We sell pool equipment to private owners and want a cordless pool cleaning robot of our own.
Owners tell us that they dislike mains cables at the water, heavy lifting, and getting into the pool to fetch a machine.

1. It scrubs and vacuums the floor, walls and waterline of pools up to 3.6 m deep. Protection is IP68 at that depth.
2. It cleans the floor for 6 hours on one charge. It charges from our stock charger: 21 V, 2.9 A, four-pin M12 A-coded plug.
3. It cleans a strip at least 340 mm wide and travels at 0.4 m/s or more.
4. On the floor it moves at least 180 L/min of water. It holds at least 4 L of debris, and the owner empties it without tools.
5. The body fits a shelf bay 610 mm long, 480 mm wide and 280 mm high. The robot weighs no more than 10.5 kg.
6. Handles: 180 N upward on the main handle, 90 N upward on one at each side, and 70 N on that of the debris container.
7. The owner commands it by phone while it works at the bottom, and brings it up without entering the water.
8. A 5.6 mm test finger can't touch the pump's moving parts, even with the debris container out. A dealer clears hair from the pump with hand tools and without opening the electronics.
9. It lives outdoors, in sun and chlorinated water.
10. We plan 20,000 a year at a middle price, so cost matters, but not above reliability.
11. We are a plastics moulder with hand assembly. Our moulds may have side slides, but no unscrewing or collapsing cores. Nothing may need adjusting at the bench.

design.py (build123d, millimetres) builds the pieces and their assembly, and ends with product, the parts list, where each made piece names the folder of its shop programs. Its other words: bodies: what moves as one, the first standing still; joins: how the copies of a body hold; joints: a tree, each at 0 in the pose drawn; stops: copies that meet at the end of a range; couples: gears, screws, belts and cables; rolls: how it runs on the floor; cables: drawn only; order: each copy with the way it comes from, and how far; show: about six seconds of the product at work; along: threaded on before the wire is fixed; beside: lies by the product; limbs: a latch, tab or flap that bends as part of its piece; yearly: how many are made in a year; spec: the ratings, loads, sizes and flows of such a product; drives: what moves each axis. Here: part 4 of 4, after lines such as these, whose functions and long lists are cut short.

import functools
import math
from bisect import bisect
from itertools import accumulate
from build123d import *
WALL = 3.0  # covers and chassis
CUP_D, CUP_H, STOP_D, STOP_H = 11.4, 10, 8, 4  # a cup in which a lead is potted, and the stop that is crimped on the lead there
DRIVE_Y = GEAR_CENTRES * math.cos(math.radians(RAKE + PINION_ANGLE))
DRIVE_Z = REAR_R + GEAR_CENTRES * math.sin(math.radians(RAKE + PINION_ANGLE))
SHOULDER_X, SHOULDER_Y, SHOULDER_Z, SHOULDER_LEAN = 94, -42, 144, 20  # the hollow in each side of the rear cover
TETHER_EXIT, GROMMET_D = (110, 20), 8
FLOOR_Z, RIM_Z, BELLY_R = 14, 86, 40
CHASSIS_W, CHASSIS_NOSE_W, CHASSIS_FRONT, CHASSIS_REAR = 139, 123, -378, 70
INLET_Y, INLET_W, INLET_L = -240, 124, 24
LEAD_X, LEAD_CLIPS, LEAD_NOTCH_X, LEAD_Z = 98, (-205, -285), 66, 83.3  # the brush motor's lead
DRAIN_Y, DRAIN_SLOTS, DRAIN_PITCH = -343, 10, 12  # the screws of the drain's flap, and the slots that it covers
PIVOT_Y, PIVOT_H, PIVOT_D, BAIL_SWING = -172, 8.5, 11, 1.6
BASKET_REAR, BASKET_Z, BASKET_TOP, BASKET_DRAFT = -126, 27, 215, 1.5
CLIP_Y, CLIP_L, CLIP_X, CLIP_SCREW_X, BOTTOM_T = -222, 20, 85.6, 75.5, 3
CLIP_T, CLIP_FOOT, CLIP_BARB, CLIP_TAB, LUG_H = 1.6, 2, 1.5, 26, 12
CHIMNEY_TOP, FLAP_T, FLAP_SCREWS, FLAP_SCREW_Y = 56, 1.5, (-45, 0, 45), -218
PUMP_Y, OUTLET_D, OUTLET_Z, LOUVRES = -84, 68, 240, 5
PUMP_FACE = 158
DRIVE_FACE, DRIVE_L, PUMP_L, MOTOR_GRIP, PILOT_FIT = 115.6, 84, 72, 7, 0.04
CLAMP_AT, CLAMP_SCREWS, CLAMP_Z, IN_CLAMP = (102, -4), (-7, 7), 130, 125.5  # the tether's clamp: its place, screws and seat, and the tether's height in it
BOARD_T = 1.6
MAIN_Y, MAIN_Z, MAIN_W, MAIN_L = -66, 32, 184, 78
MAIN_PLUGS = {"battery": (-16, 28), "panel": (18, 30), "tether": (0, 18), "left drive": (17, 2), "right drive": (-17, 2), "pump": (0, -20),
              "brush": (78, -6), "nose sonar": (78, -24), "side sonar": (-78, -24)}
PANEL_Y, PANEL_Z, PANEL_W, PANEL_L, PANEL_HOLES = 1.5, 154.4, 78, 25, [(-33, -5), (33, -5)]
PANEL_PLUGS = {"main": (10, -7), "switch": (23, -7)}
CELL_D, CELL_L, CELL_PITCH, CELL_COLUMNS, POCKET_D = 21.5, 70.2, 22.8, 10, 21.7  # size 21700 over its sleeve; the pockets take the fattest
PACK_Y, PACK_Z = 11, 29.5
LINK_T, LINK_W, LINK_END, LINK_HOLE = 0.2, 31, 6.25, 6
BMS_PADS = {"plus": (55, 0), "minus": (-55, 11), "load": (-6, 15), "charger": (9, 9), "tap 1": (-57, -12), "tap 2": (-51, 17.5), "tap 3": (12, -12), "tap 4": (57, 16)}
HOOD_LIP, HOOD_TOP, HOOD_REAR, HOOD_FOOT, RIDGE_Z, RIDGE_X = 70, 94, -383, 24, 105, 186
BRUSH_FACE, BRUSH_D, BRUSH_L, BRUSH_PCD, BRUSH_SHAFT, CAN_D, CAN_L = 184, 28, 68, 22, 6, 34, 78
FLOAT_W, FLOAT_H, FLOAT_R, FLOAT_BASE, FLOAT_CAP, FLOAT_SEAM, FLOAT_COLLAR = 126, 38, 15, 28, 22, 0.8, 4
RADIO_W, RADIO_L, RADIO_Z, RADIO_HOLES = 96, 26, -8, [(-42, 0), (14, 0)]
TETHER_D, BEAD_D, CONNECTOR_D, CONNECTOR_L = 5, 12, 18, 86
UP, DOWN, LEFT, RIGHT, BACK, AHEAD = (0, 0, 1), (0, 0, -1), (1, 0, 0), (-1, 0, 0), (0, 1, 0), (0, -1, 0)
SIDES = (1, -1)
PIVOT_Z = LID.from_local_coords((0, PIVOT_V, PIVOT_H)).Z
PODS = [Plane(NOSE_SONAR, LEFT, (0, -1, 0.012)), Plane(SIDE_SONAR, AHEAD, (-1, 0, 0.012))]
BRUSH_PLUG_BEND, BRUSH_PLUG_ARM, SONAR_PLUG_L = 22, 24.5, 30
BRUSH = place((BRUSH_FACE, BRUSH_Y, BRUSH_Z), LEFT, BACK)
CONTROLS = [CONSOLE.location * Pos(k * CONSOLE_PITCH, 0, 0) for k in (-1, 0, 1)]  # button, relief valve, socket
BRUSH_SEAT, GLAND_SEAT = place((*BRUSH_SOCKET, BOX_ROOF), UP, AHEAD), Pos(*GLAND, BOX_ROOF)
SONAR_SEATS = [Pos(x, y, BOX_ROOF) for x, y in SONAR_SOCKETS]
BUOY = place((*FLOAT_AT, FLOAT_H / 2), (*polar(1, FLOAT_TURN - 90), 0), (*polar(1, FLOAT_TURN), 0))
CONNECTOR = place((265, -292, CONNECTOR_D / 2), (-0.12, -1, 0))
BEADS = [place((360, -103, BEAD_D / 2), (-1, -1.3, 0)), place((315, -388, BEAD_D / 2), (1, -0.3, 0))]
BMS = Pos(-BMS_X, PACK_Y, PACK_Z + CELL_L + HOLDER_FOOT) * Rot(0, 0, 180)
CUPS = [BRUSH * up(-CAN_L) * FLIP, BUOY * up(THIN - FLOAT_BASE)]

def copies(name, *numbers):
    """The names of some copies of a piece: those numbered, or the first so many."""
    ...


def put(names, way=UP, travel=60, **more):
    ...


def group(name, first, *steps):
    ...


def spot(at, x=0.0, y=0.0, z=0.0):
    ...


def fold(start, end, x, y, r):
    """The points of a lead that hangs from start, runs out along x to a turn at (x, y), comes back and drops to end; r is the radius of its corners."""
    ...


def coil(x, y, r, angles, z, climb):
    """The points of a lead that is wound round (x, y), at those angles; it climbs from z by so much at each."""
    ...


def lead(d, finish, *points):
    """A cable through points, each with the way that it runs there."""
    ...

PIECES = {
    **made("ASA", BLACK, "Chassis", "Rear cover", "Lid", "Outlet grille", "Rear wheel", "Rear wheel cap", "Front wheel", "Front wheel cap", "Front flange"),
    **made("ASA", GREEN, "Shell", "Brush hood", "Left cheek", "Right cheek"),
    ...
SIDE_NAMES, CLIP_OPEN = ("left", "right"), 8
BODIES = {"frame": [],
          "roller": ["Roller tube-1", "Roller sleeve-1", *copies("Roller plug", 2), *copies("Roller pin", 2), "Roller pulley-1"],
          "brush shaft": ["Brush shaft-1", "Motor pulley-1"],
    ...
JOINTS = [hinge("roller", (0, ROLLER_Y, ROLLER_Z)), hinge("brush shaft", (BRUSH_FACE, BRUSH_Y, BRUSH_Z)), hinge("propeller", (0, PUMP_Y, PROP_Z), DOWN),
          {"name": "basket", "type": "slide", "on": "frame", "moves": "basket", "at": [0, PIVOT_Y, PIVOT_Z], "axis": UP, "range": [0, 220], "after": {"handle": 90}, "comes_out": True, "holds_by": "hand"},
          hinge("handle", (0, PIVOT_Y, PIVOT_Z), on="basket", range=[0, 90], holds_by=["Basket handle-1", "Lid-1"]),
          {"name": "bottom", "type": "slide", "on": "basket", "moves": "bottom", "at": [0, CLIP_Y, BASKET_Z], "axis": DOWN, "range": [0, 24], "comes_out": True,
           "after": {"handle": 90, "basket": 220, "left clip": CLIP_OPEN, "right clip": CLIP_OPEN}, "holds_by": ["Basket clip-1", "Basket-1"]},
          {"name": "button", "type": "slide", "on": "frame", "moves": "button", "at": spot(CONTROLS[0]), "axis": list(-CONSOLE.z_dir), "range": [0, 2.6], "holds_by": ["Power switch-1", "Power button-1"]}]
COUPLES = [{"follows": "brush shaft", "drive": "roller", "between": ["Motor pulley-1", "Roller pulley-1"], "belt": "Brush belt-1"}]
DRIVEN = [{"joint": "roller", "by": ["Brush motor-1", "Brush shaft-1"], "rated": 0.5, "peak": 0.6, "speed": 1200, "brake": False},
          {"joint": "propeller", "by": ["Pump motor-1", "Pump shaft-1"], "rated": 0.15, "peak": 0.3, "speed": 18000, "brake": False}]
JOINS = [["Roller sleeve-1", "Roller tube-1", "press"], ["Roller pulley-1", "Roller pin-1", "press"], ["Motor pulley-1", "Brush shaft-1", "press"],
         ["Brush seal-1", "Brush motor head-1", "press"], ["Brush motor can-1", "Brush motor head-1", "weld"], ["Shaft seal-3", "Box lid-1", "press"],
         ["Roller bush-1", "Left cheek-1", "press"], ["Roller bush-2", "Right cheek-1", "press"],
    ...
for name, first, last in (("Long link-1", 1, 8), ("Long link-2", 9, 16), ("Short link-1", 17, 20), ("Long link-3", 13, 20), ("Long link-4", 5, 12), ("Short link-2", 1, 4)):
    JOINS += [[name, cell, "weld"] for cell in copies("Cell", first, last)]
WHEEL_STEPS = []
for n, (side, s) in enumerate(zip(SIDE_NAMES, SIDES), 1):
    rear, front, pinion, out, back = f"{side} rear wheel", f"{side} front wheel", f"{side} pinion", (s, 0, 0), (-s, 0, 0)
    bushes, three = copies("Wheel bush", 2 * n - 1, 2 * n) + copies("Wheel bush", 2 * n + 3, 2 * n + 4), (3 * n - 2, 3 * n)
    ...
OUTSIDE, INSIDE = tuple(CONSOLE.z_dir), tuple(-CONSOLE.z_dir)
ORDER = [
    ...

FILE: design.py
    group("basket floor", "Basket bottom-1", put("Inlet flap-1"), put(copies("Flap screw", 3)), put("Basket clip-1", LEFT), put("Basket clip-2", RIGHT), put(copies("Clip screw", 2), DOWN)),
    group("rear cover", "Rear cover-1", put("Grommet-1")),
    group("basket", "Basket-1", put("Filter mesh-1", UP, 200), put("@basket floor", DOWN)),
    {"put": ["Chassis-1"]}, put("Stub axle-3", LEFT), put("Stub axle-4", RIGHT), put("Rubber brush-1", DOWN), put(copies("Strip screw", 3), DOWN),
    put("Drain flap-1", DOWN), put(copies("Drain screw", 3), DOWN), put("Inlet gasket-1", UP, 140),
    put("Side handle-1", LEFT), put(copies("Side handle screw", 4), RIGHT, 26), put("Side handle-2", RIGHT), put(copies("Side handle screw", 5, 8), LEFT, 26),
    put("Trim foam-1", UP, 160), put("@box", UP, 150), put(copies("Foot screw", 4), DOWN),
    put("@brush head", UP, 120), put(copies("Tower screw", 5, 8), DOWN, 100), put("Brush plug-1", UP, 100),
    put("@shell", UP, 200), put(copies("Tower screw", 4), DOWN, 150), put(copies("Sonar plug", 2), UP, 110),
    *WHEEL_STEPS,  # the tracks go on while no fender stands over the rear tyres
    {"put": ["@rear cover"], "path": [[0, 0, 2], [0, 3, 5], [0, 3, 2], [0, 12, 0], [0, 0, 200]]}, put(copies("Tower screw", 9, 10), DOWN, 100),
    put("Rear handle-1"), put(copies("Rear handle screw", 4)),
    put("@basket", UP, 240),
    put("Basket handle-1", turn={"at": (0, PIVOT_Y, PIVOT_Z), "axis": LEFT, "angle": 90}), put("@lid"),
    put("@float"), put("Tether connector-1"), put(copies("Tether bead", 2))]

# Supply: 20 cells as 5S4P give 18.5 V (21 V full), 18 Ah. The protection board switches the pack at 12 A and watches each tap and the cells' temperature.
# Rail VBAT, 18.5 V, 5.7 A with every motor at its rating (10 A peak): pack > protection board > fuse > main board > four three-phase bridges, each over its shunt.
# On the floor the pump runs at 2000 rpm (1.75 A), each drive takes 0.3 A, the brush 0.35 A and the boards 0.1 A: 2.8 A, which a charge of 17 Ah gives for 6 hours.
# Rail 3.3 V, 0.6 A: step-down converter on the main board > processor, motor controllers, inertial sensor, Hall encoders, sonars, panel board and radio.
# Left and right drive motors (0.9 A, 1.8 A peak), pump motor (3 A, 5 A peak), brush motor (0.8 A): a bridge each, and one eight-core lead for phases and Hall encoder.
# Two sonars: a four-core lead each. Theirs and the brush motor's plug into sockets on the box lid, so that the box is shut and tested by itself.
# Radio in the float: the four-core tether, 5.7 m long, with an aramid core. Charger, 21 V 2.9 A: socket > plug, fuse and diode on the protection board.
# The power button enables the 3.3 V converter by way of the panel board; switched off, it stops all four bridges. No motor has a brake.
# The shunts limit the current in a jam. The pump's load shows a full basket, and stops all motors out of the water. A humidity sensor on the main board shows a leak.
# Each lead from the box lid has a fold of slack, so that it is plugged in with the lid held a hand's breadth above the box.
# Each lead of several cores is drawn as one cable, without its plug at the board
PLUG = {name: (x, MAIN_Y + y, MAIN_Z + BOARD_T) for name, (x, y) in MAIN_PLUGS.items()}
PAD = {name: spot(BMS, x, y, BOARD_T) for name, (x, y) in BMS_PADS.items()}
PANEL_PLUG = {name: (x, PANEL_Y + y, PANEL_Z) for name, (x, y) in PANEL_PLUGS.items()}
PACK_FRONT, PACK_TOP, ON_FLOOR = PACK_Y - 25.6, PACK_Z + CELL_L + LINK_T, TETHER_D / 2
along = lambda at: tuple(at.z_axis.direction)
CABLES = [
    lead(2.5, "red rubber", ((-94, PACK_Y, PACK_TOP), UP), ((-86, PACK_Y, 113), LEFT), (PAD["plus"], (1, 0, -2))),
    lead(2.5, "black rubber", ((90, PACK_Y - 9, PACK_Z - 1.4), (0, -1, -0.3)), ((90, PACK_Y - 17, PACK_Z - 3.2), AHEAD), ((90, PACK_FRONT, 36), UP), ((90, PACK_FRONT, 95), UP), ((74, PACK_FRONT, 110), RIGHT), (PAD["minus"], (-1, 0.5, -0.5))),
    *[lead(1.3, "white rubber", ((PAD[tap][0], PACK_Y - 9, PACK_Z - 0.8), (0, -1, -0.3)), ((PAD[tap][0], PACK_Y - 20, PACK_Z - 3.4), AHEAD), ((PAD[tap][0], PACK_FRONT, PACK_Z + 2), UP),
           ((PAD[tap][0], PACK_FRONT, 107), UP), ((PAD[tap][0], (PACK_FRONT + PAD[tap][1]) / 2, 112), BACK), (PAD[tap], DOWN)) for tap in ("tap 2", "tap 4")],
    *[lead(1.3, "white rubber", ((*PAD[tap][:2], PACK_TOP), UP), ((*PAD[tap][:2], PAD[tap][2] - BOARD_T), UP)) for tap in ("tap 1", "tap 3")],
    lead(4, "red rubber", (PAD["load"], (0, -1, 0.6)), ((PAD["load"][0], -14, 109), (0, -1, -0.3)), ((PAD["load"][0], -27, 88), DOWN), (PLUG["battery"], DOWN)),
    lead(3, "red rubber", (spot(CONTROLS[2], z=-15), INSIDE), ((-19, 1, 132), (1, -0.6, 0)), *coil(6, 5, 11, (270, 360, 450), 132, -4), ((-19, 14, 123), (-1, -0.5, 0)), (PAD["charger"], DOWN)),
    *[lead(1.3, colour, (spot(CONTROLS[0], -3 * s, z=-26), INSIDE), ((27 + 2 * s, -7, 138), UP), (Vector(PANEL_PLUG["switch"]) + (s, 0, 0), UP)) for s, colour in zip(SIDES, ("red rubber", "black rubber"))],
    lead(3, "grey rubber", (PANEL_PLUG["main"], DOWN), ((9, -6, 124), DOWN), ((4, -19, 110), (-0.4, -1, -0.5)), ((-14, -33, 104), RIGHT), *coil(-62, -44, 11, (90, 180, 270), 100, -2),
         ((-6, -55, 92), LEFT), ((12, -44, 76), (0.3, 0.3, -1)), (PLUG["panel"], DOWN)),
    *[lead(4, "black rubber", ((s * (DRIVE_FACE - DRIVE_L), DRIVE_Y - 12, DRIVE_Z), (-s, 0, 0)), (PLUG[f"{side} drive"], DOWN)) for side, s in zip(SIDE_NAMES, SIDES)],
    lead(4, "black rubber", *fold((0, PUMP_Y, PUMP_FACE - PUMP_L), PLUG["pump"], -68, PUMP_Y, 13)),
    lead(4, "black rubber", *fold(spot(BRUSH_SEAT, z=-15), PLUG["brush"], 26, -72, 14)),
    *[lead(3, "grey rubber", *fold(spot(seat, z=-12), PLUG[name], x, -99, 14)) for seat, name, x in zip(SONAR_SEATS, ("nose sonar", "side sonar"), (14, -16))],
    lead(5, "black rubber", (spot(BRUSH_SEAT, BRUSH_PLUG_ARM, 0, 4 + BRUSH_PLUG_BEND), AHEAD), ((99, -136, 120), (0, -0.2, -1)), ((99, -150, 60), (0, -0.5, -1)),
         *[((LEAD_X, y + u, FLOOR_Z + WALL + 3), AHEAD) for y, u in zip(LEAD_CLIPS, (10, -10))], ((76, -338, 52), (-0.5, -1, 1.1)),
         ((LEAD_NOTCH_X, CHASSIS_FRONT + 6, LEAD_Z), AHEAD), ((LEAD_NOTCH_X, HOOD_REAR - 4, LEAD_Z), AHEAD), (spot(CUPS[0], z=CUP_H + 1), LEFT), (spot(BRUSH, z=-BRUSH_L), LEFT)),
    lead(3.5, "black rubber", (spot(SONAR_SEATS[0], z=3 + SONAR_PLUG_L), UP), ((84, -104, 172), (1, -1, 0)), ((96, -160, 150), AHEAD), ((96, -236, 142), AHEAD),
         ((68, -306, 148), (-1, -1, 0)), ((16, -333, 155), RIGHT), (spot(PODS[0].location, z=-13), PODS[0].z_dir)),
    lead(3.5, "black rubber", (spot(SONAR_SEATS[1], z=3 + SONAR_PLUG_L), UP), ((-97, -108, 170), AHEAD), ((-95, -160, 146), AHEAD), ((-96, -240, 138), AHEAD),
         ((-76, -294, 156), (0, -0.3, 1)), (spot(PODS[1].location, z=-13), PODS[1].z_dir)),

    # the tether, from the main board through gland, clamp and grommet to its connector, and on to the radio in the float
    lead(TETHER_D, "white rubber", (PLUG["tether"], UP), ((2, -52, 74), UP), ((22, -57, 91), LEFT), *coil(74, -43, 16, (270, 360, 450), 92, 0), ((38, -34, 93), (-1, -0.2, 0)),
         (spot(GLAND_SEAT, z=-11), UP), (spot(GLAND_SEAT, z=20), UP), ((37, -38, 158), LEFT), ((60, -40, 140), (0.7, 0, -1)), ((82, -40, IN_CLAMP + 1), LEFT),
         *[((CLAMP_AT[0], CLAMP_AT[1] + v, IN_CLAMP), BACK) for v in (-15, 7)], *[((*TETHER_EXIT, SHOULDER_Z + h), UP) for h in (-4, 2)],
         ((90, 26, 182), (-1, 0.3, 0.6)), ((0, 50, 184), (-1, 0.25, -0.2)), ((-62, 84, 120), (-0.1, 0.3, -1)), ((-50, 112, 24), (-0.1, 0.6, -1)),
         *coil(-130, 260, 112, range(270, -1441, -90), ON_FLOOR, 1.5), ((60, 150, ON_FLOOR), (1, -0.3, 0)),
         ((189, 148, ON_FLOOR), (1, 0.5, 0)), ((272, 216, ON_FLOOR), (1, 0.2, 0)), ((317, 130, ON_FLOOR), AHEAD), ((262, 14, ON_FLOOR), (-1, -0.3, 0)),
         ((226, 70, 6), BACK), ((310, 190, 9), (1, 0.6, 0)), ((386, 183, ON_FLOOR), (1, -1, 0)), ((408, 40, ON_FLOOR), (-0.1, -1, 0)), (spot(BEADS[0], z=-8), along(BEADS[0])), (spot(BEADS[0]), along(BEADS[0])), (spot(BEADS[0], z=8), along(BEADS[0])), ((296, -180, 5), (-0.6, -1, 0)),
         (spot(CONNECTOR, z=-CONNECTOR_L / 2 - 4), along(CONNECTOR)), (spot(CONNECTOR, z=-20), along(CONNECTOR))),
    lead(TETHER_D, "white rubber", (spot(CONNECTOR, z=20), along(CONNECTOR)), (spot(CONNECTOR, z=CONNECTOR_L / 2 + 4), along(CONNECTOR)), (spot(BEADS[1]), along(BEADS[1])), ((399, -412, ON_FLOOR), (1, -0.6, 0)),
         ((480, -492, 8), (1, -1, 0.1)), (spot(BUOY, z=-FLOAT_BASE - FLOAT_COLLAR - 4), along(BUOY)), (spot(BUOY, z=RADIO_Z), along(BUOY)))]

product = {
    "name": "Cordless pool cleaning robot",
    "yearly": 20000,
    "pieces": PIECES,
    "bodies": BODIES,
    "joins": JOINS,
    "joints": JOINTS,
    "stops": [{"joint": "handle", "at": 90, "between": ["Basket handle-1", "Lid-1"]}, {"joint": "basket", "at": 0, "between": ["Lid-1", "Shell-1"]}],
    "couples": COUPLES,
    "drives": DRIVEN,
    "rolls": {"along": AHEAD, "wheels": [[f"{side} {end} wheel", f"{end.title()} tyre-{n}"] for n, side in enumerate(SIDE_NAMES, 1) for end in ("rear", "front")]},
    "limbs": [{"name": "flap", "of": "Inlet flap-1", "box": [[-INLET_W, -50, -1], [INLET_W, -5, 3]], "at": [0, FLAP_SCREW_Y - 5, CHIMNEY_TOP + FLAP_T / 2], "axis": RIGHT, "range": [0, 60]},
              {"name": "drain", "of": "Drain flap-1", "box": [[-INLET_W, -50, -1], [INLET_W, -5, 3]], "at": [0, DRAIN_Y + 5, FLOOR_Z - FLAP_T / 2], "axis": RIGHT, "range": [0, 15]},
              *[{"name": f"{side} clip", "of": f"Basket clip-{n}", "box": [[-4, -BOTTOM_T + 0.5, -CLIP_L], [4, CLIP_TAB + 1, CLIP_L]],
                 "at": [s * (CLIP_X + CLIP_T / 2), CLIP_Y, BASKET_Z - BOTTOM_T], "axis": (0, s, 0), "range": [0, CLIP_OPEN]} for n, (side, s) in enumerate(zip(SIDE_NAMES, SIDES), 1)]],
    "cables": CABLES,
    "order": ORDER,
    "beside": ["Float base-1", "Float cap-1"],
    "show": [{"move": {"button": 2.6}, "seconds": 0.3}, {"move": {"button": 0, "flap": 50, "propeller": 720}, "seconds": 0.4},
             {"move": {"roll": 450, "roller": 1440, "propeller": 5040}, "seconds": 2.2, "steady": True},
             {"move": {"roll": 0, "roller": 2520, "propeller": 8280}, "seconds": 1.6, "steady": True},
             {"move": {"flap": 0, "handle": 90}, "seconds": 0.7}, {"move": {"basket": 220}, "seconds": 1}],
    "spec": {"grams": 9400, "volts": 18.5, "watts": 55, "ip": 68, "run_hours": 6, "depth_m": 3.6,
             "flows": [{"of": "water", "bar": 0.03, "in": [0, INLET_Y, FLOOR_Z + 2], "out": [0, PUMP_Y + 5.5, OUTLET_Z], "open": {"flap": 60}, "bore": 8}],  # the bore of one gap between the louvres
             "loads": [{"on": "Rear handle-1", "newtons": 180, "way": UP}, {"on": "Side handle-1", "newtons": 90, "way": UP}, {"joint": "handle", "newtons": 70}, {"in": "Motor box-1", "bar": 0.5}]},
}
